Hello,

We sell home appliances online under our own brand and want to add a robot vacuum with a self-empty station. Customers run the robot daily and don't want to touch dust for about two months, so the station must hold at least 2 litres and let them throw it away cleanly. We plan on 200,000 sets a year.

The robot has to pass under sofas with 115 mm of clearance, drive and turn between chair legs 380 mm apart, and cross door thresholds of 15 mm. We will advertise 4,000 Pa of suction and two hours on a charge at the quietest setting. It should clean in planned lanes, also in the dark.

With the robot docked, the set may take up 500 mm in depth, 380 mm in width and 350 mm in height. It runs on 230 V, with 650 W for emptying. It must take the two-pole C17 mains lead (IEC 60320) that we already stock, and pass EN 60335 as a double-insulated appliance.

Each set travels by parcel service. It may weigh 6.5 kg at most without its carton, and must survive a drop of 0.8 m in it. Most returns in this trade come from hair round brushes and from blocked air ways. Owners must therefore reach everything that collects dust without tools, and change wearing parts and the battery with one screwdriver.

We sell at about 300 euros, so the set should leave the factory for 95 euros or less.

The maker is a contract manufacturer of small appliances. It has its own toolroom, presses, die casting, plastics moulding, welding, painting and board assembly, and the usual suppliers of motors, cells, bearings, springs, rubber, foam, extrusions, turned parts and packaging.

Kind regards,
Head of Product

---

### What the brief asks of the machine

The robot will weigh about 2.2 kg, or 22 N. On carpet I allow a drag of a fifth of that: 4.4 N / 2 x 0.035 m = 0.08 N m at each 70 mm wheel. A 15 mm threshold is harder. The wheel lifts its share about the edge, 11 N x 29 mm = 0.32 N m. Two hours from a pack of 14.4 V and 2.6 Ah leave 37.4 Wh / 2 h = 18.7 W for everything.

### A body that can turn between chair legs

A square front would clean corners better. At this width its front corners lie about 237 mm from the axle's middle, so it would need some 470 mm to turn. A round body 326 mm wide, with its axle 5 mm behind the centre, turns within 345 mm. A side brush with an 82 mm radius reaches about 50 mm past the rim and does the corners.

A camera would keep the top flat but needs light. A laser turret works in the dark and raises the robot from about 85 mm to 102 mm, which the sofa allows. Its head sits on a rotor with a 6805 bearing, driven by a round belt at 4.5:1. A fixed cap on three legs guards it.

### Where the dust goes

The bin takes the rear. The front carries a bumper that moves 4 mm, and an emptying port there would have to seal on a floating part. So the robot docks tail first.

A bagless station saves on bags, but the owner meets the dust. A 2.5-litre fleece bag with a card collar avoids that, once the collar has a shutter, which isn't drawn yet. Placing its chamber behind the blower would add the chamber's 107 mm to the docked depth of 452 mm, which breaks the 500 mm limit. I stack them instead, with the bag chamber over the blower and overhanging the robot's tail.

The robot's port opens 52 x 18.5 mm, or 960 mm². The riser has about 32 x 30 mm inside, the same area, so the air keeps its speed on the way up. A silicone plug under the station opens the riser's lower bend, where a blockage would settle.

The blower is a universal motor of 650 W. A brushless one would outlast it, but 15 seconds a day are only 1.5 hours a year, and the price aim decides.

### Wheels that climb and drop

Each wheel hangs on an arm pivoted 50 mm ahead of the axle and drops 25 mm. The 370-size motor lies on that pivot. Three spur stages, 12:48, 12:52 and 12:36, give 52:1. At 4,300 rpm the wheel turns at 83 rpm, or 0.30 m/s. The motor's 5 mN m become 0.26 N m before losses, about 0.2 after. Stalled at 1.2 A it gives about 0.8 N m, against the 0.32 needed. A worm would be shorter, but would waste much of an 18.7 W budget.

At 0.8 N m the last pair of gears carries 0.8 / 0.0144 = 56 N. On teeth of module 0.8, 5 mm wide, with a form factor of 0.3, that is about 46 MPa. The last pinion is therefore glass-filled nylon and runs against acetal. The arm and its cover are glass-filled nylon too, because they hold the gear pins in line.

A spring of about 5 N pulls a 30.5 mm lever, which gives 5 x 30.5 / 50 = 3 N at the tyre. That lowers the wheel without jacking up the body.

The caster's 22 mm roller has its axle only 11 mm up, so a 15 mm edge alone would stop its fork. A fixed ramp on each side of the caster starts 17.5 mm up, meets the edge first and lifts the nose until only 4 mm are left for the roller. I allow a fifth of the weight on the nose, 4.4 N. The ramp slopes 28°, the nose's tilt adds 5° and friction of 0.3 another 17°, so the push is 4.4 x tan 50° = 5.2 N. The roller's last 4 mm take more, 4.4 x tan 56° = 6.5 N. With 4 N on the brush roller the tyres carry 13.6 N, and need a grip of 6.5 / 13.6 = 0.48.

The tyres' own climb asks for more. They meet the edge 20 mm below their axles and 29 mm ahead of them, which needs a grip of 29 / 20 = 1.45. Rubber seldom gives that by friction alone, so the tread blocks must hook onto the edge.

### A roller that follows the floor

The roller must touch hard floor and give way on carpet. Its frame pivots 50 mm ahead of it and swings from 2.5° down to 6° up, so the roller floats 2 mm down and 5 mm up. A soft bellows keeps the air way closed. A gear stage and a toothed belt give 6.4:1 from a 385 motor: about 1,300 rpm and 0.045 N m, or 2.2 N at the blade tips.

Below the roller sits a guard that unclips by hand, so hair comes off without tools. Its front is a ramp 7.5 mm long and 5.5 mm high, and it stays inside the tyres' outline. A high edge meets rubber first.

### Air, from filter to grille

Air leaves the bin through a pleated filter of 120 x 50 mm. A flat duct leads it to a bought 35 W fan rated at 4,000 Pa, and a closed channel of about 400 mm² takes it over the right wheel to the grille. Warm air never crosses the main board. The foam behind the grille is only a frame that seals the duct's mouth. A full pad would catch the fine dust that passes the filter, where the owner can't reach it without opening the robot.

### Finding the dock without a ramp

A ramp would need length in front. Two low arms with 18 mm rollers guide the tail instead, with a millimetre or two of play each side. The charging strips are 57 mm long, so the sprung pins still land when the robot sits off centre. A flared lip bends by 0.4 to 1.9 mm against the bin, and suction presses it on.

### Materials and moulds at 200,000 a year

At a 45-second cycle one cavity takes 200,000 x 45 s = 2,500 hours a year, so one mould for each large piece is enough. Moulding asks for even walls, 0.5° of draft, and slides where openings face sideways. Inside corners that take knocks get radii of 0.8 mm in the robot and 1.5 mm in the station, for the parcel drop. The roots of the ramps beside the caster still lack theirs, and must get them before release.

Robot shells are ABS. Station housings are flame-retardant ABS because mains runs inside. The bin is smoked polycarbonate, so the owner sees the level. The guide, caster and tail rollers and the bin's latches are acetal. Gaskets are cut from foam sheet.

### Leads and boards

The robot's main board lies across the front, with sockets round its edge. Leads run under the top shell and none is fixed to it, so the shell lifts off freely. The wheels' leads enter near the arm's pivot, where they move least. Plugs that carry battery or charging voltage differ in series or pole count from those for signals. In the station, all leads plug into a board that hangs under the deck.

### Building and servicing it

Wheel arms, roller module, laser and bin are built aside. The chassis takes sensors, caster, arms, roller module and suction duct, then bin, bin roof, fan with exhaust duct, board and laser. Bumper and top shell follow, with eight screws from below. Battery, hatch, guard and side brush go in last, from underneath. The station is wired from below, then closed by its base and four long screws.

The owner removes bin, filter, roller, side brush, bag and clean-out plug by hand. The side brush hangs on a thumb screw with a 12 mm head, because a plain screw would call for a screwdriver before hair under the brush comes off. The battery hatch has two screws.

### Check against the brief

- Docked size: met without the mains lead's plug, 452 of 500 mm deep, at most 347 of 380 mm wide with the bristles, 316 of 350 mm high with the lid shut. The plug and the lead's bend have about 56 mm behind the inlet, against which the stocked lead must be measured.
- Mass: met by the mass budget, 5.56 of 6.5 kg.
- Sofa: met, 102 of 115 mm.
- Chair legs: met, 326 mm driving and 345 mm turning, of 380 mm. The side brush's bristles reach further and bend.
- 15 mm threshold: torque suffices, and the ramps beside the caster lift the nose first, for which the tyres need a grip of 0.48. Their own climb needs 1.45, so the tread blocks must hook onto the edge. Whether blocks 2.3 mm high hold there must be worked out before release; if not, the tread must be deeper. Grip and the caster's ride over the edge are to be tested.
- Two hours: to be tested against the 18.7 W. At full power the fan alone empties the pack in 64 minutes.
- 4,000 Pa: met at the fan by its rating; at the floor to be tested.
- Lanes in the dark: the laser needs no light; navigation to be tested.
- Two litres: met, the 2.5-litre bag as drawn has about 2.3 litres inside. Clean disposal: not met until the collar's shutter closes the full bag. Two months without touching dust depends on the home and is to be tested.
- 230 V, 650 W and the C17 lead: met, with a C18 inlet. The charging supply, rated at 24 W output, comes on top.
- EN 60335 and the 0.8 m drop: to be tested.
- Access for the owner: met for bin, filter, roller, side brush, bag, the motor filter under it, riser and battery. Missed at the caster, whose axle is pressed in, and at the tyres, for which the robot must be opened. Before release, the caster must be made to snap in from outside, and its axle into its fork, so that they pull out by hand; the shape and hold of both snaps are to be worked out. The wheel arms must by then unscrew, unhook from their springs and unplug from below, which means reworking the chassis round their wells. The model still lacks these changes to caster and wheel arms.
- 200,000 a year: met for the large pieces' moulds, at 2,500 of a year's 8,760 hours each. Free presses and assembly time are to be worked out with the maker.
- 95 euros: not costed, so every piece and the assembly must be priced before release. Brushed motors, moulded gears and the universal blower serve it.

I accept three weak spots. The fully open lid reaches about 55 mm behind the station, so the owner pulls it away from the wall to change the bag. Charging at 0.6 A takes over four hours. The turret's cap has no switch of its own, so a knock there must be felt by the accelerometer.

design.py (build123d, millimetres) builds the pieces and their assembly, and ends with product, the parts list, where each made piece names the folder of its shop programs. Its other words: bodies: what moves as one, the first standing still; joins: how the copies of a body hold; joints: a tree, each at 0 in the pose drawn; stops: copies that meet at the end of a range; couples: gears, screws, belts and cables; followers: pushed along until they touch; springs: their two ends; cables: drawn only; order: each copy with the way it comes from, and how far; show: about six seconds of the product at work; bends: pressed aside as the other moves; yearly: how many are made in a year; spec: the ratings, loads, sizes and flows of such a product; drives: what moves each axis. Part 1 of 5:

FILE: design.py
"""Laser-guided robot vacuum, docked tail first in its self-empty station.

x is the robot's forward way, y its left, z up; the origin lies on the floor under the robot's centre.
Shells are built where they stand; pieces with several copies are built about their own axis."""

import math
from functools import cache

from build123d import *


# ---- Moulding and screws
WALL, DRAFT = 2, 0.5
SHUT_OFF = 4  # degrees by which an edge leans where the mould's halves shut on each other
COVE, RIB_COVE = 0.8, 0.4  # radii of inside corners between walls, and at the roots of ribs
GATE_ROOM = 0.5  # for what is left of a gate on a face that turns
PILOT, CLEAR, BOSS, POST, POST_DEPTH = 2.3, 3.2, 6, 5.6, 23  # for 2.9 thread-forming screws; tall posts are slimmer, and cored deep
SMALL_PILOT, SMALL_CLEAR, SMALL_BOSS = 1.7, 2.4, 4.8  # for 2.2 thread-forming screws
SLIM_POST, TOWER_D = 5, 8.8  # posts that stand close to a wall; towers for the top shell's screws
BITE = 0.06  # a moulded hole is so much under its steel pin

# ---- Robot body
BODY_R, TOP, EDGE_R = 162.5, 83, 7
BELLY, BELLY_R, BELLY_SLOPE, RIM_Z = 11, 118, 0.27, 23
FRONT_R, FRONT_TOP, NOSE_R, FLANK_X = 151, 77.3, 152.5, -15.5  # chassis wall behind the bumper, top shell's front, where the flanks begin
RELIEF_X, RELIEF_Y, RELIEF_SLOPE = -81, 117.5, 0.54  # the rear corners rise over the station's arms
PLATEAU = [(-128, 58), (-108, 66), (35, 116)]  # half outline of the raised panel, which runs out toward the front
PLATEAU_RISE = 1.8
GRILLE_ANGLE, GRILLE_Z, GRILLE_SLOTS, GRILLE_PITCH, GRILLE_BACK = -110.5, 49.5, 6, 3.9, 156
BAND_Y, BAND_TOP = 81, 76  # dark window over the bin
CONTACT_ANGLE, CONTACT_Z, CONTACT_L, CONTACT_W, CONTACT_T, CONTACT_R, CONTACT_LEAD_Y = 163, 70.3, 57, 5.4, 0.5, 162, 47
WINDOW_FEET, WINDOW_FOOT_R = (31, 63), 150  # y of the feet by which it stands on the bin's roof, and how far in they reach
KEY_X, KEY_Y, KEY_D, BEZEL_L, BEZEL_W = 111, 11, 10, 48, 17
SHELL_SCREWS = [(137.5, 50, 74), (62, 83.5, 66), (16, 145.5, 66), (-87, 125, 66)]  # x, y on each side, top of the tower
CLIFF_R, CLIFF_ANGLES, CLIFF_L, CLIFF_W, CLIFF_Z, CLIFF_H = 144.8, (0, 62, -62), 23, 6.4, 21.4, 7.5
HATCH_X, HATCH_Y, HATCH_SCREWS = (17.6, 107), (-60.5, -5), [(36, -10.5), (86.5, -10.5)]
BELLY_SEAM_R, BELLY_SEAM_ANGLES = 138.5, [(6, 68), (-31, -6)]  # the line round the front of the belly
HATCH_SEAT = 13.4  # the hatch's screws are sunk
HATCH_TABS = (45, 85)  # x of the tabs that hold its other edge
BATTERY_X, BATTERY_Y, BATTERY_TOP = (28, 100), (-58, -18.5), 52  # pocket
BLADES_AT, BLADES_EAR, BLADES_Z = (54, -46), 11.5, 59.5  # contact block over its roof; off centre, so that the pack goes in one way only
PACK_H, PACK_NOSE, BLADE_L = 37.6, 7.5, 6  # the pack's terminals stand in a nose on top of its cells
SPEAKER_AT, SOUND_SLOTS = (98, 78, 30), (30, 35, 40, 45)  # the slots lie behind the bumper, at these angles

# ---- Bumper
BUMPER_X, BUMPER_R, BUMPER_LIP_R, BUMPER_END, BUMPER_TRAVEL = 4, 163, 154.5, -9, 4
STRIP_TOP, STRIP_ANGLE, STRIP_SCREW_R, STRIP_SCREW_ANGLES = 36, 82, 157.5, (15.3, 56.5, 86.5)
STRIP_PLAY, STRIP_SCALLOPS = 2.2, ((0, 17), (66, 17), (-66, 17), (-47, 12))  # round the chassis, for knocks from the side; angle and half length at the cliff sensors and the side brush
NOSE_WINDOW_Y, NOSE_WINDOW_Z = 25, (41, 50)
LEAF_NUT_X = 148.9
TAB_Z = (74.2, 76.2)  # slotted tabs
LEAF_X, LEAF_Z, LEAF_W, LEAF_T, LEAF_ROOT, LEAF_ARM, LEAF_BEND, LEAF_BEND_R, LEAF_SCREW_Y = 151.4, 60, 8, 0.3, 20, 36, 3, 10, 5

# ---- Drive wheels
AXLE_X, TRACK, TYRE_D, TYRE_W, TREAD_BLOCKS, HUB_D = -5, 215, 70, 17, 22, 60
WELL_X, WELL_Y, WELL_STEP = (-42.7, 40.5), (97.6, 134), (-25, 120)
PIVOT_X, PIVOT_Z, ARM_Y, ARM_DROP = 45, 40, 117, 31  # the wheel drops 25
ARM_L = math.hypot(PIVOT_X - AXLE_X, PIVOT_Z - TYRE_D / 2)
ARM_TILT = math.degrees(math.atan2(PIVOT_Z - TYRE_D / 2, PIVOT_X - AXLE_X))
ARM_ROOM, ARM_COVER, ARM_R = (2, 13.4), 15.2, (14.7, 17.6)  # along the pivot; radii at the motor and at the wheel
WHEEL_STAGES = [(0.5, 12, 48), (0.5, 12, 52), (0.8, 12, 36)]  # module, pinion, wheel
GEAR_X = [sum(m * (a + b) / 2 for m, a, b in WHEEL_STAGES[:n]) for n in (1, 2)]
GEAR_FACES = [(2.4, 4.4), (4.7, 7.9), (8.2, 13.2)]  # each stage's wheel along the pivot: the slower, the wider
GEAR_SHIFT = 0.3  # pinions of 12 and 14 teeth are shifted out, their wheels in
ARM_SCREWS = [(-9.2, 0), (22, 18), (58, 18)]
HOUSING_SCREWS, HOUSING_ROOF = [(-50.5, 110), (0, 141.4), (68, 112)], 61
SPRING_X, SPRING_Y, SPRING_Z, SPRING_D, SPRING_WIRE, SPRING_EYE = (-18, 42.5), 129, 70.5, 6.5, 0.6, 2
DROP_SWITCH, DROP_PEG = (28.5, 116.4), (4.7, 25.1)  # x, y of the switch; its peg, ahead of and above the pivot

# ---- Caster and side brush
CASTER_X, CASTER_WELL_R, CASTER_WELL_TOP, CASTER_R, CASTER_TRAIL, CASTER_D, CASTER_W = 116, 23, 36, 21, 8, 22, 20
RAMP_Y, CASTER_RAMP = 27, [(107.6, 12), (107.6, 10.8), (114.4, 4, 3), (122.6, 4, 4), (148, 17.5), (148, 20.5), (115, 12)]  # x, z of the ramps that lift the nose before an edge meets the fork
BRUSH_AT, BRUSH_ANGLE, BRUSH_HUB_D, BRUSH_ARM_R, BRUSH_R, DISH_R = (88, -101.5), 9, 27, 43, 82, 41
SIDE_MOTOR_Z, SIDE_MOTOR_ANGLE, SIDE_MOTOR_EARS = 24.8, 68, [(8, 14.5), (8, -14.5), (37, 0)]

# ---- Main roller
ROLLER_X, ROLLER_Z, ROLLER_R, ROLLER_Y, CORE_R, ROLLER_ROWS, ROLLER_ANGLE = -9, 20, 20, (-70.5, 78.5), 12, 3, 30
GUARD_X, GUARD_Y, GUARD_Z, MOUTH_X, MOUTH_Y = (-49, 16.5), (-88.5, 94), (4, 5.8), (-27, 7.6), (-69.5, 79)
GUARD_LATCH_Y, GUARD_HOOK_Y = (-72, 76), (-55, 58)
GUARD_RAMP = (7.5, 5.5)  # length and rise of its front edge, which stays inside the tyres' outline
GUARD_TAB_ROOT, GUARD_TAB_Z, GUARD_LOOP_TOP = (20.05, 21.05), (12, 13.7), 26  # the latches' tabs lie sunk in the belly, where no threshold reaches them
LATCH_BAR_X, LATCH_BAR_Z = (21.35, 24), (16, 19)  # the frame's bars on which those latches catch
GUARD_LUG_X, GUARD_LUG_Y = (-45, -37), (-68, 70)  # lugs that take the floor's drag off hooks and latches
ROW_SWEEP, BLADE_T, CORE_BORE, ROOT_X = 8, 1.5, 19, 3  # half the depth of a row's V; where its holes end
PEGS, TUFTS = (3, 18, 8), (2.2, 3.6, 40)  # holes in the core for a blade and for a bristle row: diameter, pitch, number
HOOD_R, HOOD_Y, FRAME_Z, FRAME_PIVOT_X = 23.3, (-84, 79.5), 11, 41
FRAME_SINK, FRAME_RISE = 2.5, 6  # the roller rides on the floor under its module's weight, and floats 2 down and 5 up
FRAME_ARMS = [(-65.5, -62.5, -1), (66.3, 69.3, 1)]  # from y, to y, way of the stub
THROAT_Y, THROAT_Z, BELLOWS_Y, FRAME_REST_Y = 33, (22, 38), 43, 51
ROLLER_MOTOR_Z, ROLLER_STAGE, BELT_TEETH, BELT_PITCH, BELT_C, BELT_W = 59, (0.6, 14, 35), (14, 36, 63), 2, 37.3, 4
CASE_SCREWS, CASE_COVER_SCREWS = [(-32, 30), (9, 38.5)], [(6.4, 48), (-35.6, 45.8)]  # x, z

# ---- Air ways
DUCT_Z, OUTLET_Y, OUTLET_Z = (48.6, 58.9), (-70, 6), (50.1, 57.3)
INLET_Y, INLET_Z = 30, (23, 36)
FAN_AT, FAN_R, FAN_Z, FAN_EARS = (-16, -54), 31, (60.3, 80), [(-36, -25), (17, -66), (-2, -22)]
EXHAUST_X, EXHAUST_Z, EXHAUST_Y = (-48.4, -19.4), (62, 79), (-85.4, -94.3)  # the fan's spigot; the duct's inlet box
EXHAUST_RUN, EXHAUST_WELL, EXHAUST_WALL = (-69, -29.5), (139.5, 153.5), 1.4  # x over the wheel; from and to along the grille's axis
GRILLE_FOAM = (28, 14, 3.5)  # half width, half height, thickness; the duct's rim squeezes it by a fifth
DUCT_SCREWS = [(20.2, -30), (20.2, -50)]

# ---- Bin
BAY_X, BAY_SIDE, BAY_SLOPE, BAY_TOP, BAY_WALL = -52.4, 86.2, 0.787, 64.5, 2.25  # the bay's front wall, its half width there, how it widens
BIN_X, BIN_R, BIN_Z, WING_Z, BIN_TOP = -54, 162, (10, 62), 36, 64
PORT_Y, PORT_Z, FLAP_X, FLAP_HINGE, TAIL_AT, TAIL_D = 33, (17, 47), -153.5, (-156.3, 43.5), (-156.5, 8.5), 8
LATCH_X, LATCH_Z, LATCH_TRAVEL, HOOK_X = (-118, -107.5), (42.3, 61.7), 3.5, (-96, -91)
FILTER_X, FILTER_Y, FILTER_Z, FILTER_H, BIN_HINGE = (-110, -60), (-71, 49), 38, 9, (-116, 61.2)
LID_GATE_Y, GATE_NOTCH = 14, 0.8  # the gate on the lid's front edge, and the depth of the notch that it lies in
TAIL_GATE = (2.3, 0, 2.1 - GATE_ROOM)  # on the tail roller's side
BIN_BEAD_Y, BIN_BEAD_Z = (38, 97), (27, 29)  # on the rear wall, each side of the port
BIN_MAGNET = (-80, 64)  # under the reed switch that tells that the bin is in
BIN_SWITCH = (BIN_MAGNET[0] + 5, BIN_MAGNET[1])  # one blade lies over the magnet's pole, so that the field runs along the reed
LEDGE_W, LEDGE_Z, BAY_GASKET_T = 3, 61.25, 2.5  # seat of the gasket under the bin's lid; foam in the bay
ROOF_SCREWS = [(-73.5, 115)]

# ---- Laser turret
TURRET_X, TURRET_D, TURRET_TOP, TURRET_SKIRT, TURRET_LEGS, TURRET_FOOT_R, TURRET_FOOT_Z = 39, 72, 102, 92, 3, 42, 76.3
TURRET_FOOT_T = 3
LASER_Z, LASER_SCREWS = 62, [(66, 31), (66, -31), (22, 33), (32, -36)]
LASER_MOTOR_ANGLE, LASER_BELT_C, LASER_PULLEYS, LASER_BELT_Z = 80, 50, (12, 54), 68.5

# ---- Main board
BOARD_X, BOARD_Y, BOARD_Z, BOARD_T = (71, 124, 140), 72, 58, 1.6
BOARD_SCREWS = [(78, 66), (78, -66), (126, 29), (126, -29)]
BUMP_SWITCH_X, BUMP_SWITCH_Y, BUMP_LIFT = 116.6, (57, -50), 24  # both lie the same way up, with their levers 0.1 from the bumper's pushers
SWITCH_PITCH, SWITCH_PIN_Y, SWITCH_PIN_HOLE = 5.08, -4.6, 1
SERIES = {"ZH": (1.5, 1.5, 3.5, 4.5, 5.6), "PH": (2, 1.95, 4.5, 6, 8), "XH": (2.5, 2.45, 5.75, 7, 9.8)}  # JST: pitch, from the last pin to the end, width, height, height with the plug
PLUGS = {
    "PH2": "Socket two-pole", "VH3": "Socket three-pole", "PH4": "Socket four-pole", "PH5": "Socket five-pole", "PH6": "Socket six-pole",
    "PH3": "Charging socket", "XH2": "Power socket", "XH3": "Fan socket", "ZH2": "Small socket"}
SOCKETS = {  # what is plugged in: plug, x, y, angle
    "battery": ("VH3", 77, -42, 90), "contacts": ("PH3", 77, -14, 90), "fan": ("XH3", 77, -27, 90), "side brush": ("XH2", 77, -54, 90), "roller": ("XH2", 77, 54, 90), "speaker": ("PH2", 103, 59, 0),
    "laser motor": ("ZH2", 77, 38, 90), "bin": ("PH2", 77, 46, 90), "laser head": ("PH5", 77, 10, 90), "dock receivers": ("PH4", 77, 25, 90), "front cliff": ("PH4", 134, -21, 90),
    "front sensor": ("PH4", 134, 21, 90), "left wheel": ("PH6", 91, 67, 0), "left drop": ("PH2", 103, 67, 0), "left cliff": ("PH4", 113, 67, 0),
    "right wheel": ("PH6", 91, -67, 0), "right drop": ("PH2", 103, -67, 0), "right cliff": ("PH4", 113, -67, 0)}

# ---- Station
STATION_WALL, STATION_COVE, CHAMBER_WALL = 3, 1.5, 2.5
STATION_X, STATION_Y, SIDE_X, SIDE_R, CORNER_R = (-275.5, -104), 139.5, -192, 280, (24, 30)  # plan at the lid's seam
SEAM_Z, OVERHANG_Z, RIM_TOP, LID_Z, LID_EDGE_R = 120, 131, 289, (290.5, 316), 19
COLUMN_X, COLUMN_R, DOCK_R, SKIRT_Z = -150, 17, 170, 1
FOOT_Z, FOOT_TIP, FOOT_EDGE_R, GUIDE_AT, GUIDE_D, GUIDE_Z = 34.5, -97.5, 2.5, (-88, 127.5), 18, (3.2, 19)
HEEL_X, HEEL_Z, HEEL_R, BASE_Z = -266, 14, 4, (3, 6)  # the rear steps in near the floor
WINDOW_X, WINDOW_Y, WINDOW_Z, WINDOW_R = -190.5, 94, 57, 4
VENT_X, VENT_Z, VENT_COUNT, VENT_PITCH, VENT_Y = -247, 26, 13, 4.7, [(92, 121.5), (123.5, 140)]
GRIP_Y, GRIP_DEPTH, LAMP_Z, LAMP_L = 55, 5, 159, 16
HOOK_Y, HOOK_Z = 98, 20
LID_HINGE, LID_OPEN, LID_DRAFT, KNUCKLE_Y = (-277.7, 289.7), 100, 2, (19, 31, 43)
FACE_Y, FACE_TOP, PIN_Y, PIN_SEAT, SEAL_FOOT_R = 56, 82, 45, -166.5, 168.7  # dock face, its charging pins and its seal
TIE_SCREWS = [(-256, 119), (-164, 105)]
RISER_X, RISER_Y, RISER_Z, RISER_W, NOZZLE_END = -250, 18, (30, 250), 34, -204
CLEAN_OUT = ((-236, -213), (-14, 14))  # opening under the riser's lower bend
CHAMBER_RIBS, BAG_RIBS = ((23.5, 41, 58, 76, 94), 20, 10), (-31, -15, 2, 18, 33, 49, 67, 85)  # y on each side, depth behind and in front; y of those that the bag lies on
BAG_Z, SUMP_Z, PLENUM_H = 156, 127, 8  # the bag's bottom; the sump that holds the motor filter
SPIGOT_GASKET_T, SPIGOT_SQUEEZE = 5, 1.4  # the foam follows the spigot as the suction lifts the chamber
BAG_SENSOR = (32, 250)  # y, z in the chamber's rear wall
CHAMBER_X, CHAMBER_Y, CHAMBER_Z, CHAMBER_SCREWS = (-228, -121), 112, (141, 286), [(-134, 92), (-215, 25)]
BLOWER_AT, BLOWER_D, BLOWER_Z, SUCTION_AT, CAPSULE_SCREWS = (-219, -75.5), 90, (24, 111), (-203, -75), (45, 145, 285)
COLLAR_X = (CHAMBER_X[0] + 5.3, CHAMBER_X[0] + 6.8)  # the bag's card
CONTROL_AT, CONTROL_SIZE, SUPPLY_AT, INLET_AT = (-215, 71, 60), 76, (-215, 66, 105), (55, 23.8)  # both boards hang under the deck, face down
MAINS_SOCKETS = {"mains": (-31, -19), "supply in": (-31, -1), "blower": (-31, 19)}  # x, y on the control board
CONTROL_SOCKETS = {  # plug, x, y
    "supply out": ("XH2", 32, -24), "left beacon": ("PH2", 32, -16), "pins": ("PH3", 32, -8), "right beacon": ("PH2", 32, 0), "lamp": ("PH2", 32, 8), "bag sensor": ("PH4", 32, 19)}
PRESSURE_AT, PRESSURE_H = (16, -27), 9.7  # the pressure sensor and the top of its port
BEACON_AT, LAMP_BOARD, LAMP_BOARD_AT, STRIP_SOCKET_Y = (-171, 121, 95), (26, 12), (-115.85, 155), 2
HEAVY_PLUG_H, HEAVY_PITCH, HEAVY_HOLE = 14, 3.96, 1.7  # JST VH: the plug's top over its board, and the socket's pins
CABLE_BEND, LEAD_RUN_Y = 3.4, -4  # radius, in diameters; where the charging leads cross the bin's roof


# ======================================================================== Sketches and features
def outline(*points):
    """A face through points; a third number rounds that corner."""
    area = sum(a[0] * b[1] - b[0] * a[1] for a, b in zip(points, points[1:] + points[:1]))
    face = Face(Wire.make_polygon([p[:2] for p in points[::1 if area > 0 else -1]]))
    return rounded(face, *[p for p in points if len(p) > 2 and p[2] > 0])


def rounded(face, *corners):
    """Rounds the corner nearest to each (x, y, radius)."""
    for x, y, radius in corners:
        face = face.fillet_2d(radius, [min(face.vertices(), key=lambda v: math.hypot(v.X - x, v.Y - y))])
    return face


def rect(xs, ys, r=0):
    return outline((xs[0], ys[0], r), (xs[1], ys[0], r), (xs[1], ys[1], r), (xs[0], ys[1], r))


def disc(d, x=0, y=0):
    return Face(Wire.make_circle(d / 2, Plane((x, y, 0))))


def hull(*circles):
    """The outline that is stretched round circles (x, y, radius), given anticlockwise."""
    pairs = list(zip(circles, circles[1:] + circles[:1]))
    normals = [math.degrees(math.atan2(b[1] - a[1], b[0] - a[0]) - math.acos((a[2] - b[2]) / math.dist(a[:2], b[:2]))) for a, b in pairs]
    edges = []
    for (a, b), leave, arrive in zip(pairs, normals, normals[-1:] + normals[:-1]):
        edges.append(Edge.make_three_point_arc(*(polar(a[2], t, a) for t in (arrive, arrive + (leave - arrive) % 360 / 2, leave))))
        edges.append(Edge.make_line(polar(a[2], leave, a), polar(b[2], leave, b)))
    return Face(Wire(edges))


def polar(r, angle, centre=(0, 0)):
    return centre[0] + r * math.cos(math.radians(angle)), centre[1] + r * math.sin(math.radians(angle))


def span(half, middle=0):
    return middle - half, middle + half


def grown(pair, by):
    return pair[0] - by, pair[1] + by


def lean(height):
    """How far a drafted wall leans over a height."""
    return height * math.tan(math.radians(DRAFT))


def both(*faces):
    """The faces and their mirror images in y."""
    return [f for sketch in faces for face in sketch.faces() for f in (face, -face.mirror(Plane.XZ))]


def paired(points):
    return [(p[0], side * p[1], *p[2:]) for p in points for side in (1, -1)]


def prism(sketch, start, end, draft=DRAFT, along="z"):
    """Solids that have the sketch's size at start and narrow toward end. Along x the sketch is (y, z), along y it is (x, z)."""
    plane, way = {"x": (Plane.YZ, 1), "y": (Plane.XZ, -1), "z": (Plane.XY, 1)}.get(along) if isinstance(along, str) else (along, 1)
    start, end, solids = way * start, way * end, []
    for face in [f for s in (sketch if isinstance(sketch, list) else [sketch]) for f in s.faces()]:
        solid = Solid.extrude(face.translate((0, 0, start)), (0, 0, end - start))
        if draft:
            solid = solid.draft([f for f in solid.faces() if abs(f.normal_at().Z) < 0.001], Plane((0, 0, start), z_dir=(0, 0, end - start)), draft)
        solids.append(solid.moved(plane.location))
    return solids


def block(xs, ys, zs):
    return prism(rect(xs, ys), *zs, 0)[0]


def upright(profile, ys, root, tip, draft=DRAFT):
    """A side profile (x, z) that is as wide as ys at the level root and narrows toward the level tip."""
    return prism(profile, *grown(ys, 1), 0, "y")[0] & prism(rect(span(300), ys), root, tip, draft)[0]


def spun(sketch, x=0, y=0):
    """The sketch (radius, z) turned about an upright axis."""
    return Solid.revolve(sketch.moved(Plane.XZ.location), 360, Axis.Z).translate((x, y, 0))


def pad(sketch, start, end, draft=DRAFT, along="z"):
    add(prism(sketch, start, end, draft, along))


def pocket(sketch, start, end, draft=DRAFT, along="z"):
    add(prism(sketch, start, end, draft, along), mode=Mode.SUBTRACT)


def trim(solid):
    add(solid, mode=Mode.INTERSECT)


def remove(solids):
    add(solids, mode=Mode.SUBTRACT)


def holes(points, d, start, end, draft=0, along="z"):
    pocket([disc(d, *p[:2]) for p in points], start, end, draft, along)


def inside_corners(solid, where=lambda p: True):
    """The sharp inside edges of a solid; where picks among them by their middles."""
    normals, found = {}, []
    for face in solid.faces():
        for edge in face.edges().filter_by(lambda e: where(e @ 0.5)):
            normal = face.normal_at(edge @ 0.5)
            if edge in normals and normals[edge].cross(normal).dot(edge % 0.5) > 0.3:
                found.append(edge)
            normals[edge] = normal
    return found


def cove(builder, radius=COVE, where=lambda p: True):
    fillet(inside_corners(builder.part, where), radius)


def bosses(points, root, tip, d=BOSS, pilot=PILOT, depth=10, along="z"):
    """Screw bosses, d across at the tip, with a cored pilot hole."""
    pad([disc(d, *p[:2]) for p in points], tip, root, -DRAFT, along)
    holes(points, pilot + lean(depth), tip, tip + math.copysign(min(depth, abs(root - tip)), root - tip), DRAFT, along)


def seat(points, d, floor, mouth, grip=2.9, along="z"):
    """A bore that grips with straight walls next to its floor, and opens with draft from there."""
    step = floor + math.copysign(grip, mouth - floor)
    holes(points, d, floor, step, 0, along)
    holes(points, d, step, mouth, -2 * DRAFT, along)


def gear(module, teeth, shift, x=0, y=0, turn=0):
    """Involute spur gear, 20 degrees, with 0.08 x module of backlash; a tooth points along turn."""
    pitch, pressure = module * teeth / 2, math.radians(20)
    base, tip, root = pitch * math.cos(pressure), pitch + module * (1 + shift), pitch - module * (1.25 - shift)
    involute = lambda r: math.tan(math.acos(min(base / r, 1))) - math.acos(min(base / r, 1))
    half = lambda r: math.degrees((math.pi / 2 + 2 * shift * math.tan(pressure) - 0.08) / teeth + involute(pitch) - involute(r))
    radii, edges = (root, (max(root, base) + tip) / 2, tip), []
    for k in range(teeth):
        middle = turn + 360 * k / teeth
        up, down = [[polar(r, middle + side * half(r), (x, y)) for r in radii[::-side]] for side in (-1, 1)]
        edges += [Edge.make_three_point_arc(*up), Edge.make_line(up[2], down[0]), Edge.make_three_point_arc(*down),
                  Edge.make_line(down[2], polar(root, middle + 360 / teeth - half(root), (x, y)))]
    return Face(Wire(edges))


def polygon(sides, across, x=0, y=0):
    """A regular polygon by its width across flats."""
    return outline(*[polar(across / 2 / math.cos(math.pi / sides), 360 * (k + 0.5) / sides, (x, y)) for k in range(sides)])


def turned(face, angle, x=0, y=0):
    return face.rotate(Axis.Z, angle).translate((x, y, 0))


def mirrored(piece):
    with BuildPart() as image:
        add(piece)
        mirror(about=Plane.XZ, mode=Mode.REPLACE)
    return image.part


# ======================================================================== Robot: chassis and covers
def bay_y(x):
    return BAY_SIDE + (BAY_X - x) * BAY_SLOPE


def bay_plan(out=0, upper=True):
    """The bin's bay, which widens toward the rear; under the bin's wings its sides run straight."""
    front, shift, side = BAY_X + out, out * math.hypot(1, BAY_SLOPE), 150 if upper else RELIEF_Y - 2.4 + out
    half = [(front, bay_y(front) + shift), (BAY_X - (side - shift - BAY_SIDE) / BAY_SLOPE, side), (-200, side)]
    return outline(*half, *[(x, -y) for x, y in half[::-1]])


def corner_relief(lift=0):
    slope = lambda x: RIM_Z + lift + (RELIEF_X - x) * RELIEF_SLOPE
    side = outline((-50, 0), (-50, slope(-50)), (-101, slope(-101)), (-200, slope(-101)), (-200, 0))
    outside = prism(both(rect((-210, -40), (RELIEF_Y - lift, 200))), slope(-101), 0, -2 * DRAFT)
    return [prism(side, -210, 210, 0, "y")[0] & room for room in outside]


def battery_room(lift=0):
    """The hatch's rebate and the pocket over it."""
    with BuildPart() as room:
        pad(rect(grown(HATCH_X, 0.2 + lift), grown(HATCH_Y, 0.2 + lift), 1.5 + lift), 1, BELLY + 1.8 + lift, 0)
        pad(rect(grown(BATTERY_X, lift), grown(BATTERY_Y, lift), 1.2 + lift), BATTERY_TOP + lift, 2, -DRAFT)
        fillet(inside_corners(room.part) if lift else room.faces().sort_by(Axis.Z)[-1].edges(), COVE)
        pad([disc(9 + 1.4 * lift, *p) for p in HATCH_SCREWS], 1, HATCH_SEAT + 1.4 + lift, 0)
    return room.part


@cache
def belly(lift=0):
    """All that lies under the chassis; with lift, all under that depth of its floor."""
    with BuildPart() as room:
        add(spun(outline((0, 0), (260, 0), (260, BELLY + lift + (260 - BELLY_R) * BELLY_SLOPE), (BELLY_R, BELLY + lift), (0, BELLY + lift))))
        pad(disc(2 * (CASTER_WELL_R + 0.8 * lift), CASTER_X), CASTER_WELL_TOP + lift, 2, -2 * DRAFT)
        fillet(inside_corners(room.part) if lift else [e for e in room.edges() if abs(e.center().Z - CASTER_WELL_TOP) < 0.01], COVE)
        add(corner_relief(lift))
        add(spun(outline((0, 1), (DISH_R + 3, 1), (DISH_R + 3, BELLY + lift - 0.9), (15, 19 + lift), (0, 19 + lift)), *BRUSH_AT))
        add(battery_room(lift))
    return room.part


def tower(point, d, below_top=0):
    """A hollow screw tower's outside or bore: d at the top, wider toward the belly."""
    return prism(disc(d, *point[:2]), point[2] - below_top, 5, -DRAFT)[0]


def cliff_place(angle):
    return Rot(0, 0, angle) * Pos(CLIFF_R, 0, 0)


def cliff_window():
    return prism(rect(span(2.3), span(CLIFF_L / 2 + 0.25)), CLIFF_Z, 0, -2 * DRAFT)[0]


def cliff_blade(half):
    """The mould's blade that comes up through a cliff sensor's window; the snap arms' flanks lean with it."""
    return prism(rect(span(2.3), span(half)), CLIFF_Z, CLIFF_Z + CLIFF_H + 2, SHUT_OFF)[0]


def side_motor_ears():
    return [tuple((Pos(*BRUSH_AT) * Rot(0, 0, SIDE_MOTOR_ANGLE) * Pos(x, y)).position)[:2] for x, y in SIDE_MOTOR_EARS]


def saddles():
    """Where the roller frame's stubs lie: y of each saddle, and of its screw."""
    return [(y1 + 3.4 if way > 0 else y0 - 3.4) for y0, y1, way in FRAME_ARMS]


def floor_openings():
    wheel = outline((WELL_X[0], WELL_Y[0], COVE), (WELL_X[1], WELL_Y[0]), (WELL_X[1], 125), (WELL_X[1] + 2.6, 125), (WELL_X[1] + 2.6, WELL_Y[1]), (WELL_STEP[0], WELL_Y[1], 8), WELL_STEP,
                    (WELL_X[0], WELL_STEP[1], COVE))
    guard = rect((GUARD_X[0] - 1.1, GUARD_X[1] + 0.7), grown(GUARD_Y, 0.7))
    for y in GUARD_LATCH_Y:
        guard += outline((10, y - 10.3), (33, y - 10.3, 8), (33, y + 10.3, 8), (10, y + 10.3))
    return [*both(wheel), guard]


def blade_screws():
    return [(BLADES_AT[0] + s * BLADES_EAR, BLADES_AT[1]) for s in (1, -1)]


def tab_rooms():
    """For the hatch's tabs: notches in the foot of the battery's pocket, and the room over the floor where their toes lie."""
    edge = HATCH_Y[0] - 0.2
    return [[block(span(4.3, x), ys, zs) for x in HATCH_TABS] for ys, zs in (((edge, edge + 2.7), (BELLY, 15)), ((edge - 3.3, edge), (BELLY + WALL, 16)))]


def bay_windows():
    return [rect(span(INLET_Y + 0.5), grown(INLET_Z, 0.5)), rect(grown(OUTLET_Y, 1.9), (DUCT_Z[0] - 0.15, BAY_TOP + 1))]


@cache
def make_chassis():
    with BuildPart() as chassis:
        # floor, with the battery pocket, the caster well and the dish for the side brush
        pad(disc(2 * FRONT_R) + (disc(2 * (BODY_R - 2.4)) & rect((-104, FLANK_X - 2.4), span(200))), BELLY, 60, 0)
        trim(belly(WALL))
        # wall behind the bumper, and the walls of the bin's bay
        front = spun(outline((FRONT_R - 2.4, BELLY), (FRONT_R, BELLY), (FRONT_R - 0.6, FRONT_TOP), (FRONT_R - 1.8, FRONT_TOP)))
        add(front - prism(rect((-200, FLANK_X + 0.5), span(200)), BELLY, 99, -DRAFT)[0])
        reach = prism(disc(2 * (BODY_R - 2.9)) & rect((-104, 0), span(200)), 0, 99, 0)[0]
        add(prism(bay_plan(BAY_WALL), BELLY, BAY_TOP)[0] & reach)
        pocket(bay_plan(0, upper=False), BELLY, WING_Z, -DRAFT)
        pocket(bay_plan(lean(WING_Z - BELLY)), WING_Z - 0.3, BAY_TOP + 1, -DRAFT)
        pocket(both(rect(grown(HOOK_X, 0.1), (110, 128))), LATCH_Z[0] - 0.8, BAY_TOP + 1, -DRAFT)  # catches for the bin's latches
        cove(chassis, COVE, lambda p: -100 < p.X < BAY_X + 2 and abs(p.Y) > bay_y(p.X) + 2 and p.Z > BELLY + 1.5)
        pad(both(*[turned(rect(span(1), (-3.4, 1)), -38, x, bay_y(x)) for x in (-60, -82)]), BELLY, WING_Z - 0.2)  # ribs that carry the bin
        # wheel wells, with saddles for the arms' trunnions
        well = outline((-45, 95.2), (63, 95.2), (63, 97.6), (-42.7, 97.6, COVE), (-42.7, 120, COVE), (-25, 120), (-25, 134, COVE), (52, 134), (52, 136.4), (-27.4, 136.4), (-27.4, 122.4), (-45, 122.4))
        pad(both(well), BELLY, PIVOT_Z)
        round_well = lambda x, y: y < WELL_Y[0] - 2 or y > WELL_Y[1] + 2 or x < WELL_X[0] - 2 or (x < WELL_STEP[0] - 2 and y > WELL_STEP[1] + 2)
        cove(chassis, COVE, lambda p: -46 < p.X < WELL_X[1] and 95 < abs(p.Y) < 137 and round_well(p.X, abs(p.Y)))
        for side in (1, -1):
            holes([(PIVOT_X, PIVOT_Z)], 28, side * 94, side * 99, along="y")
            holes([(PIVOT_X, PIVOT_Z)], 7.3, side * 133, side * 137, along="y")
        pad(both(rect((62, 66), span(0.9, 112)), rect((61, 63), (96, 114))), BELLY, PIVOT_Z - 1)
        bosses(paired(HOUSING_SCREWS), BELLY, PIVOT_Z, depth=22)
        # saddles for the roller frame
        pad([rect(span(4.6, FRAME_PIVOT_X), span(2, y)) for y in saddles()], BELLY, ROLLER_Z + 2.7)
        pocket([rect(span(2.6, FRAME_PIVOT_X), span(3, y)) for y in saddles()], ROLLER_Z - 2.55, 30, -DRAFT)
        bosses([(FRAME_PIVOT_X + 7.5, y) for y in saddles()], BELLY, ROLLER_Z + 2.7, depth=9)
        # posts for ducts, laser, board, side motor, battery contacts, bin roof, hatch and speaker
        bosses(DUCT_SCREWS, BELLY, DUCT_Z[0], SLIM_POST, depth=POST_DEPTH)
        for x, y in LASER_SCREWS:  # those on the right stand on the battery's pocket
            bosses([(x, y)], BELLY, LASER_Z, POST, depth=POST_DEPTH if y > 0 else 8.5)
        bosses(BOARD_SCREWS, BELLY, BOARD_Z, SLIM_POST, depth=POST_DEPTH)
        bosses(side_motor_ears(), BELLY, SIDE_MOTOR_Z, SMALL_BOSS, SMALL_PILOT, 5.3)
        bosses(blade_screws(), BATTERY_TOP + 1, BLADES_Z, SMALL_BOSS, SMALL_PILOT, 5.5)
        bosses(paired(ROOF_SCREWS), BELLY, BAY_TOP, POST, depth=POST_DEPTH)
        pad([disc(BOSS, *p) for p in HATCH_SCREWS], 25, BELLY, -DRAFT)
        pad(disc(28.3, *SPEAKER_AT[:2]) - disc(23.7, *SPEAKER_AT[:2]), BELLY, SPEAKER_AT[2], 2 * DRAFT)
        pad(disc(8, CASTER_X), CASTER_WELL_TOP + 10, CASTER_WELL_TOP + 1, -DRAFT)
        add([tower(p, TOWER_D) for p in paired(SHELL_SCREWS)])
        # roots of the posts, of the speaker's ring, and of the wall behind the bumper with its towers
        fillet([e for e in inside_corners(chassis.part) if e.is_closed and e.length > math.pi * SMALL_BOSS], RIB_COVE)
        behind_wall = lambda p: FRONT_R - 11 < math.hypot(p.X, p.Y) < FRONT_R - 1.5 and p.X > FLANK_X and 19 < p.Z < 60
        fillet([e for e in inside_corners(chassis.part, behind_wall) if e.length > SMALL_BOSS + 1], COVE)
        cove(chassis, COVE, lambda p: math.dist((p.X, p.Y), SPEAKER_AT[:2]) < 14.4)
        # seats and snap arms for the cliff sensors
        for angle in CLIFF_ANGLES:
            at = cliff_place(angle)
            add(at * block(span(CLIFF_W / 2 + 0.7), span(CLIFF_L / 2 + 1.3), (BELLY, CLIFF_Z)))
            top = CLIFF_Z + CLIFF_H
            arm = outline((CLIFF_L / 2 + 0.25, CLIFF_Z), (CLIFF_L / 2 + 1.2, CLIFF_Z), (CLIFF_L / 2 + 1, top + 1.6), (CLIFF_L / 2 + 0.3, top + 1.6), (CLIFF_L / 2 - 0.4, top + 0.4),
                          (CLIFF_L / 2 - 0.4, top + 0.05), (CLIFF_L / 2 + 0.1, top + 0.05))
            add([at * Rot(0, 0, turn) * (prism(arm, -3, 3, 0, "x")[0] & cliff_blade(CLIFF_L)) for turn in (0, 180)])
            remove(at * cliff_window())
        remove(belly())
        level = BELLY + (BELLY_SEAM_R - BELLY_R) * BELLY_SLOPE
        seam = rect(span(0.5, BELLY_SEAM_R), (level - 1, level + 0.4)).moved(Plane.XZ.location)
        remove([Solid.revolve(seam, end - start, Axis.Z).rotate(Axis.Z, start) for start, end in BELLY_SEAM_ANGLES])
        add([upright(outline(*CASTER_RAMP), span(1.2, s * RAMP_Y), 21, 3) for s in (1, -1)])
        remove([tower(p, 6.2, WALL) for p in paired(SHELL_SCREWS)])
        holes(paired(SHELL_SCREWS), CLEAR, 60, 80)
        pocket(floor_openings(), BELLY, 23.5, 0)
        pocket(rect((GUARD_X[1], HATCH_X[0] + 2), grown(HATCH_Y, 0.2)), BELLY, BELLY + 1.8, 0)  # the hatch's rebate runs out into the roller's opening
        holes(HATCH_SCREWS, PILOT + 0.1, BELLY, 23.6, DRAFT)
        holes([(CASTER_X, 0)], 4.2, 47, 30, -DRAFT)
        holes([BRUSH_AT], 10, 10, 23)
        pocket(rect(span(7, BLADES_AT[0]), span(5, BLADES_AT[1]), 1), BATTERY_TOP - 1, BATTERY_TOP + 3, 0)
        remove([room for rooms in tab_rooms() for room in rooms])
        pocket([turned(rect((145, 155), span(1.5)), a) for a in SOUND_SLOTS], 55, 80, -DRAFT)
        pocket(bay_windows(), BAY_X - 1, BAY_X + 3, 0, "x")
        # notches for the bumper's tabs; pad for its leaf; opening for the front sensor
        pocket(both(rect((125, 160), span(6.5, SHELL_SCREWS[0][1])), rect((-9, 5), (146, 160))), TAB_Z[0] - 0.2, 80, -DRAFT)
        pocket(both(rect(span(4, SHELL_SCREWS[2][0]), (140, 160))), SHELL_SCREWS[2][2], 80, -DRAFT)
        pad(rect(span(LEAF_ROOT / 2 - 1), span(LEAF_W / 2, LEAF_Z)), FRONT_R - 1.5, LEAF_X, 0, "x")
        pocket(rect((140, LEAF_NUT_X), span(9)), LEAF_Z - 4, FRONT_TOP + 1, 0)
        holes([(s * LEAF_SCREW_Y, LEAF_Z) for s in (1, -1)], 2.2, 147, 153, along="x")
        pocket(rect(span(9), NOSE_WINDOW_Z), 147, 153, 0, "x")
    return chassis.part


@cache
def shell_skin(inset=0):
    """The top shell's outside, or with inset the room under that depth of it."""
    foot = RIM_Z if not inset else 10
    with BuildPart() as skin:
        add(spun(outline((0, foot), (BODY_R - inset + lean(RIM_Z - foot), foot), (BODY_R - inset - lean(TOP - RIM_Z), TOP - inset, EDGE_R - inset), (0, TOP - inset))))
        pocket(rect((FLANK_X - 1.3 * inset, 200), span(200)), TOP + 1, 0, DRAFT if inset else -DRAFT)
        low = FRONT_TOP if not inset else foot
        add(spun(outline((0, low), (NOSE_R - inset + lean(FRONT_TOP - low), low), (NOSE_R - inset - lean(TOP - FRONT_TOP), TOP - inset, 2.5 - inset), (0, TOP - inset))))
        # the raised panel: bevelled sides under a plane that sinks into the top toward the front
        edge = [(x - 4 * (x < -120), y + 4) for x, y in PLATEAU]
        panel = prism(outline((*edge[0], 6), *edge[1:], *[(x, -y) for x, y in edge[:0:-1]], (edge[0][0], -edge[0][1], 6)), TOP - inset - 0.2, TOP - inset + 2.2, 65)[0]
        wedge = outline((-150, TOP - inset - 1), (60, TOP - inset - 1), (60, TOP - inset - 0.3), (PLATEAU[2][0], TOP - inset), (PLATEAU[0][0], TOP - inset + PLATEAU_RISE), (-150, TOP - inset + PLATEAU_RISE))
        add(panel & prism(wedge, -150, 150, 0, "y")[0])
    return skin.part


def shell_cutouts():
    """What the skirt leaves free: the bin, the dark band over it, and the station's arms."""
    return [*prism(bay_plan(0.4), 0, BAY_TOP, DRAFT), *prism(rect((-200, -100), span(BAND_Y)), BAND_TOP, 60, -DRAFT), *corner_relief()]


GRILLE_PLANE = Plane((0, 0, GRILLE_Z), x_dir=(*polar(1, GRILLE_ANGLE + 90), 0), z_dir=(*polar(1, GRILLE_ANGLE), 0))


def grille_plan(out=0):
    return outline((-32 - out, 14.5 + out, 3 + out), (-26.5 - out, -14.5 - out, 3 + out), (30.5 + out, -14.5 - out, 4 + out), (27.5 + out, 14.5 + out, 6 + out))


def turret_feet():
    return [polar(TURRET_FOOT_R, 360 * k / TURRET_LEGS, (TURRET_X, 0)) for k in range(TURRET_LEGS)]


def bezel_plan(out=0):
    return hull(*[(KEY_X, s * (BEZEL_L - BEZEL_W) / 2, BEZEL_W / 2 + out) for s in (-1, 1)])


@cache
def make_top_shell():
    with BuildPart() as shell:
        add(shell_skin())
        remove(shell_skin(WALL))
        remove(shell_cutouts())
        pocket(grille_plan(), 150, 170, 0, GRILLE_PLANE)
        # collar round the turret
        pad(disc(TURRET_D + 5.5, TURRET_X), TOP - 1, TOP + 2.2, 3)
        fillet(shell.edges().sort_by(Axis.Z)[-1], 0.8)
        holes([(TURRET_X, 0)], TURRET_D + 1.4, TOP - 3, TOP + 3, -DRAFT)
        bosses(turret_feet(), TOP - 1, TURRET_FOOT_Z, SMALL_BOSS, SMALL_PILOT, 5.5)
        # rebate for the key bezel
        pad(bezel_plan(1.4), TOP - 1, TOP - 3.2, 0)
        pocket(bezel_plan(0.1), TOP - 1.6, TOP + 1, 0)
        pocket(bezel_plan(-1.6), TOP - 4, TOP, 0)
        for x, y, z in paired(SHELL_SCREWS):
            bosses([(x, y)], TOP - 1, z, depth=TOP - 1.3 - z)
        pad(both(rect((129, 143), span(0.6, SHELL_SCREWS[0][1])) - disc(5, *SHELL_SCREWS[0][:2])), TAB_Z[1] + 0.2, TOP - 1, -DRAFT)  # hold the bumper's tabs down
    return shell.part


@cache
def make_grille():
    with BuildPart() as grille:
        add(prism(grille_plan(-0.1), GRILLE_BACK, 170, DRAFT, GRILLE_PLANE)[0] & prism(disc(2 * BODY_R - 0.6), 0, 99, 0)[0])
        flange = prism(rect(span(20), span(17)), GRILLE_BACK, 170, 1, GRILLE_PLANE)[0]
        add(flange & spun(outline((0, RIM_Z), (BODY_R - WALL, RIM_Z), (BODY_R - WALL - lean(50), RIM_Z + 50), (0, RIM_Z + 50))))  # welded behind the skirt
        remove(prism(grille_plan(-1.8), 166, GRILLE_BACK, 3, GRILLE_PLANE)[0] - prism(disc(2 * BODY_R - 4), 0, 99, 0)[0])  # sunk field
        rows = [(k - (GRILLE_SLOTS - 1) / 2) * GRILLE_PITCH for k in range(GRILLE_SLOTS)]
        pocket([rect((-26 - 0.19 * v, 20.5 - 0.1 * v), span(1.05, v), 0.8) for v in rows], 155, 165, -DRAFT, GRILLE_PLANE)
    return grille.part


@cache
def make_grille_foam():
    with BuildPart() as foam:
        pad(rect(span(GRILLE_FOAM[0]), span(GRILLE_FOAM[1]), 3), 0, GRILLE_FOAM[2], 0)
        pocket(exhaust_mouth(), -1, GRILLE_FOAM[2] + 1, 0)  # only a frame, so that no dust collects in it
    return foam.part


@cache
def make_contact():
    """Charging strip, rolled to the rim; it lies along x from the origin and curves up."""
    with BuildPart() as contact:
        pad(disc(2 * (CONTACT_R + CONTACT_T), 0, CONTACT_R + CONTACT_T) - disc(2 * CONTACT_R, 0, CONTACT_R + CONTACT_T), -5, 5, 0, "y")
        half = CONTACT_R * math.sin(CONTACT_L / 2 / CONTACT_R) - CONTACT_W / 2
        trim(prism(hull((-half, 0, CONTACT_W / 2), (half, 0, CONTACT_W / 2)), -1, 9, 0)[0])
    return contact.part


CONTACT_PLACES = [Plane((*polar(CONTACT_R + CONTACT_T, s * CONTACT_ANGLE), CONTACT_Z), x_dir=(*polar(1, s * CONTACT_ANGLE + 90), 0), z_dir=(*polar(-1, s * CONTACT_ANGLE), 0)).location for s in (1, -1)]

@cache
def make_rear_window():
    """It stands on the bin's roof, so that the top shell lifts off with no lead on it."""
    with BuildPart() as window:
        add(spun(rect((BODY_R - 2.6, BODY_R - 0.35), (BAY_TOP + 0.1, BAND_TOP - 0.1))) & block((-200, 0), span(BAND_Y - 0.1), (0, 99)))
        lip = spun(outline((BODY_R - 4, 67), (BODY_R - WALL - lean(67 - RIM_Z), 67), (BODY_R - WALL - lean(75 - RIM_Z), 75), (BODY_R - 4, 75)))
        add([lip & block((-200, 0), span(5, s * (BAND_Y + 1)), (0, 99)) for s in (1, -1)])  # lie behind the skirt
        ring = spun(rect((WINDOW_FOOT_R, BODY_R - 2), (BAY_TOP, BAND_TOP)))
        for y in WINDOW_FEET:
            root = -math.sqrt((BODY_R - 2) ** 2 - (y - 7) ** 2)
            add([foot & ring for foot in prism([rect(span(7, s * y), (BAY_TOP + 1.8, BAY_TOP + 3.7)) for s in (1, -1)], root, root + 20, DRAFT, "x")])
        frame = [hull((-BAND_Y + 7.5, CONTACT_Z, r), (BAND_Y - 7.5, CONTACT_Z, r)) for r in (4.4, 3.4)]
        remove(prism(frame[0] - frame[1], -170, -130, 0, "x")[0] - spun(rect((0, BODY_R - 0.75), (0, 99))))  # groove round both strips
        remove([at * make_contact() for at in CONTACT_PLACES])
        holes([(s * CONTACT_LEAD_Y, CONTACT_Z) for s in (1, -1)], 3.5, -150, -160, along="x")  # the leads are soldered through these
    return window.part


@cache
def make_key_bezel():
    with BuildPart() as bezel:
        pad(bezel_plan(), TOP - 1.6, TOP - 0.1, 0)
        chamfer(bezel.faces().sort_by(Axis.Z)[-1].edges(), 0.4)
        pad([disc(KEY_D + 3, KEY_X, s * KEY_Y) for s in (1, -1)], TOP - 1, TOP - 4.5)
        holes([(KEY_X, s * KEY_Y) for s in (1, -1)], KEY_D + 0.3, TOP, TOP - 5, -DRAFT)
    return bezel.part


KEY_FOOT = BOARD_Z + BOARD_T + 13  # top of the 6 x 6 x 13 tactile switch


@cache
def make_key():
    with BuildPart() as key:
        pad(disc(KEY_D), TOP - 5.4, TOP + 0.2)
        fillet(key.edges().sort_by(Axis.Z)[-1], 0.6)
        pad(disc(KEY_D + 3), TOP - 5, TOP - 6.2, 0)  # 0.5 under the bezel, so that no tolerance holds the switch down
        holes([(0, 0)], KEY_D - 2.6, TOP - 6.2, TOP - 1.3, DRAFT)
        pad(disc(3), KEY_FOOT, TOP - 1, -DRAFT)
    return key.part


@cache
def make_turret_cap():
    r = TURRET_D / 2
    with BuildPart() as cap:
        with BuildSketch(Plane.XZ):
            with BuildLine():
                Polyline((0, TURRET_TOP - 2), (0, TURRET_TOP))
                crown = TangentArc((0, TURRET_TOP), (r - 0.1, TURRET_TOP - 2.2), tangent=(1, 0))
                inside = TangentArc((0, TURRET_TOP - 2), (r - 1.9, TURRET_TOP - 4), tangent=(1, 0))
                Polyline(crown @ 1, (r, TURRET_SKIRT), (r - 1.8, TURRET_SKIRT), inside @ 1)
            make_face()
        revolve(axis=Axis.Z)
        fillet([e for e in cap.edges().filter_by(GeomType.CIRCLE) if abs(e.radius - r + 0.1) < 0.01], 2)
        cove(cap, 1)
        foot = TURRET_FOOT_Z - TURRET_FOOT_T
        legs = spun(outline((r - 3.3, TURRET_TOP - 3.4), (r - 3.05, foot), (r + 0.15, foot), (r, TURRET_SKIRT), (r - 1, TURRET_SKIRT), (r - 1, TURRET_TOP - 3.4)))
        for k in range(TURRET_LEGS):
            turn = 360 * k / TURRET_LEGS
            add(legs & prism(turned(rect((20, 50), span(2.6)), turn), foot, TURRET_TOP, -DRAFT)[0])
            pad(turned(rect((r - 1, TURRET_FOOT_R), span(2.6)) + disc(5.2, TURRET_FOOT_R), turn), TURRET_FOOT_Z, foot, 0)
        holes([(x - TURRET_X, y) for x, y in turret_feet()], SMALL_CLEAR, 70, 80)
    return cap.part


def bumper_skin(inset=0, foot=RIM_Z):
    r = BUMPER_R - inset
    return spun(outline((0, foot), (r + 2.5 * lean(RIM_Z - foot), foot), (r - 2.5 * lean(TOP - RIM_Z), TOP - inset, EDGE_R + 1 - inset), (0, TOP - inset)), BUMPER_X)


def strip_screws():
    return paired([polar(STRIP_SCREW_R, a, (BUMPER_X, 0)) for a in STRIP_SCREW_ANGLES])


def strip_notch(gap=0):
    """Where the lower strip's wall shows, as (x, z); its ends lean for the moulds"""
    middle = BUMPER_X + BUMPER_R * math.cos(math.radians(STRIP_ANGLE)) + gap
    end = lambda z: (middle + (z - (27 + STRIP_TOP) / 2) * math.tan(math.radians(SHUT_OFF)), z)
    return outline(end(10), (200, 10), (200, STRIP_TOP + 0.5), end(STRIP_TOP + 0.5))


def behind_strip_wall():
    return block((-200, 100), span(200), (27, STRIP_TOP + 0.5)) - prism(strip_notch(0.3), -201, 201, 0, "y")[0]


def bumper_opening():
    """The room inside the lip, down to the tabs; the mould's halves shut on its wall."""
    return prism(disc(2 * BUMPER_LIP_R - 0.5, BUMPER_X), TAB_Z[1], 120, -SHUT_OFF)


def bumper_parting():
    """The mould parts across each end of the bumper, from its outside at the foot to its inside under the rounding: (radius, z) of both."""
    return [(BUMPER_R - 2.5 * lean(z - RIM_Z) - inset, z) for inset, z in ((0.1, 27), (WALL - 0.1, TOP - EDGE_R - 1))]


@cache
def make_bumper():
    x, y, _ = SHELL_SCREWS[0]
    with BuildPart() as bumper:
        add(bumper_skin(0, 27))
        remove(bumper_skin(WALL, 10))
        pocket(strip_notch(), -200, 200, 0, "y")
        holes([(BUMPER_X, 0)], 2 * BUMPER_LIP_R, 70, 90)
        posts = prism([disc(4.6, *p) for p in strip_screws()], 27, TOP, -DRAFT)
        webs = prism(both(*[turned(rect((STRIP_SCREW_R + 1.5, BUMPER_R - 1.6), span(0.5)), a, BUMPER_X) for a in STRIP_SCREW_ANGLES]), STRIP_TOP + 1, TOP - 4, -DRAFT)
        add([s & bumper_skin(1) for s in posts + webs])
        holes(strip_screws(), SMALL_PILOT + 0.1, 27, 41, DRAFT)
        # tabs: two slotted ones that guide it and push the switches, two that carry its ends
        reach = disc(2 * BUMPER_LIP_R + 3, BUMPER_X)
        tabs = both(rect((x - 14, 170), span(6, y)) & reach, rect((-4, 4), (147, 170)) & reach)
        pad(tabs, TOP - 1, TAB_Z[0])
        remove(bumper_opening())
        pocket(both(hull((x, y, 3.2), (x + BUMPER_TRAVEL, y, 3.2))), 70, 78, 0)
        pad(both(rect((x - 12.5 + 1.5, x - 9), span(2.5, y + 3.4))), TAB_Z[0] + 1, BOARD_Z + BOARD_T + 1.5)
        pocket(rect((-200, BUMPER_END), span(200)), 26, TOP + 1, -DRAFT)
        for s in (1, -1):  # inside that line, the end has its draft toward the core
            foot, head = [Vector(BUMPER_END + lean(z - 26), s * math.sqrt(r * r - (BUMPER_X - BUMPER_END) ** 2), z) for r, z in bumper_parting()]
            facet = Plane(foot, x_dir=head - foot, z_dir=(head - foot).cross(Vector(0.33, -s, 0)) * -s)
            remove(prism(rect((-1, 50), span(3)), 0, 2, 0, facet)[0] & block(span(5, BUMPER_END), span(200), (0, head.Z)))
        pocket(nose_window_plan(), 160, 170, 0, "x")
    return bumper.part


def nose_window_plan(out=0):
    return rect(span(NOSE_WINDOW_Y + out), grown(NOSE_WINDOW_Z, out), 3 + out)


@cache
def make_nose_window():
    with BuildPart() as window:
        add(prism(nose_window_plan(2), 155, 170, 0, "x")[0] & bumper_skin(WALL))
        add(prism(nose_window_plan(-0.1), 155, 170, 0, "x")[0] & bumper_skin(0.3))
        remove(bumper_skin(WALL + 1.1))
    return window.part


def strip_skin(inset=0):
    """The lower strip's outside; its underside carries the belly's slope on."""
    r = BUMPER_R + 0.2 - inset
    return spun(outline((140, 18 + inset), (r, 24.3 + inset, 3.5 - inset), (r + lean(15), 39), (140, 39)), BUMPER_X)


@cache
def make_bumper_strip():
    with BuildPart() as strip:
        add(strip_skin())
        remove(strip_skin(1.8))
        pad([disc(7.4, *p) for p in strip_screws()], 27, 20, 0)
        trim(strip_skin())
        remove([block(span(200), span(200), (STRIP_TOP, 50)), behind_strip_wall(), block((-200, BUMPER_END), span(200), (0, 50))])
        holes([(BUMPER_X, 0)], 2 * (FRONT_R + STRIP_PLAY), 0, 50)
        pocket([turned(rect((140, 156.8), span(half), 5), a, BUMPER_X) for a, half in STRIP_SCALLOPS], 0, 30, 0)
        holes(strip_screws(), 4.7, 10, 25.6)
        holes(strip_screws(), SMALL_CLEAR, 10, 30)
    return strip.part


@cache
def make_bumper_leaf():
    """Flat in the middle, where it is screwed on; both arms bend up."""
    with BuildPart() as leaf:
        with BuildSketch(Plane.XZ) as half:
            with BuildLine():
                edges = []
                for z in (0, LEAF_T):
                    root = Line((0, z), (LEAF_ROOT / 2, z))
                    bend = JernArc(root @ 1, (1, 0), LEAF_BEND_R + LEAF_T - z, LEAF_BEND)
                    edges.append(PolarLine(bend @ 1, LEAF_ARM, LEAF_BEND))
                Line(edges[0] @ 1, edges[1] @ 1)
                Line((0, 0), (0, LEAF_T))
            make_face()
            mirror(about=Plane.YZ)
        extrude(half.sketch, amount=LEAF_W / 2, both=True)
        holes([(s * LEAF_SCREW_Y, 0) for s in (1, -1)], 2.2, -1, 1)
    return leaf.part


@cache
def make_battery_hatch():
    with BuildPart() as hatch:
        pad(rect(HATCH_X, HATCH_Y, 1.3) - disc(2 * CASTER_WELL_R + 1, CASTER_X), BELLY, BELLY + 1.8, 0)
        pad([rect(span(0.7, x), grown(BATTERY_Y, -1)) for x in (35, 63, 91)], BELLY + 1, BELLY + 2.9, 0)  # bear on the pack
        pad([disc(8.6, *p) for p in HATCH_SCREWS], BELLY + 1, HATCH_SEAT + 1.4, 0)
        y = HATCH_Y[0]
        for x in HATCH_TABS:
            pad(outline((y, BELLY + 1), (y + 1.6, BELLY + 1), (y + 1.6, 14.6), (y - 2.5, 14.6), (y - 2.5, BELLY + WALL + 0.1), (y, BELLY + WALL + 0.1)), *span(4, x), 0, "x")
        holes(HATCH_SCREWS, 5.9, BELLY, HATCH_SEAT)
        holes(HATCH_SCREWS, CLEAR, 0, 20)
    return hatch.part


def roof_plan():
    return bay_plan(2.2) & disc(2 * (BODY_R - 4.4))


@cache
def make_bin_roof():
    with BuildPart() as roof:
        pad(roof_plan(), BAY_TOP, BAY_TOP + 1.8, 0)
        pad(both(*[hull((x, y, 4), (x - 6.5, y - 7.5, 4)) for x, y in ROOF_SCREWS]), BAY_TOP, BAY_TOP + 1.8, 0)
        pad([rect((-146 + abs(y) * 0.25, -58), span(0.7, y)) for y in (-80, -30, 30, 80)], BAY_TOP + 1, BAY_TOP + 6, 1)
        pad([rect(span(2, -64), span(0.7, LEAD_RUN_Y + s * 2.6)) for s in (1, -1)], BAY_TOP + 1, BAY_TOP + 10.5)  # fork for the charging leads
        backs = (disc(2 * WINDOW_FOOT_R - 0.4) - disc(2 * WINDOW_FOOT_R - 3.2)) & rect((-200, 0), span(7, WINDOW_FEET[1]))
        pad(both(backs), BAY_TOP + 1, BAY_TOP + 4, 0)  # take the push of the charging pins off the window's feet
        holes(paired(ROOF_SCREWS), CLEAR, 60, 70)
        holes(paired(SHELL_SCREWS[3:]), 10, 60, 70)
    return roof.part


@cache
def make_bay_gasket():
    """Foam round the bin's inlet and outlet; drawn flat, as (y, z)."""
    with BuildPart() as gasket:
        pad(outline((-38, 17), (38, 17), (38, 43), (13, 43), (13, 63), (-77, 63), (-77, 43), (-38, 43)), 0, BAY_GASKET_T, 0)
        pocket([rect(span(INLET_Y + 0.5), grown(INLET_Z, 0.5), 1), rect(OUTLET_Y, OUTLET_Z, 1)], -1, 3, 0)
    return gasket.part


# ======================================================================== Robot: wheel modules
# An arm is built about its pivot: x toward the wheel, z outboard, y up on the left side.
def arm_place(side):
    way = polar(1, 180 + ARM_TILT)
    return Plane((PIVOT_X, side * ARM_Y, PIVOT_Z), x_dir=(way[0], 0, way[1]), z_dir=(0, side, 0)).location


def arm_plan(inset=0):
    return hull((0, 0, ARM_R[0] - inset), (ARM_L, 0, ARM_R[1] - inset))


def arm_ears():
    return [disc(SMALL_BOSS + 0.4, *p) for p in ARM_SCREWS]


WHEEL_MOTOR_SCREWS, PIN_BOSS_TOP = [(0, 8.5), (0, -8.5)], 3.4
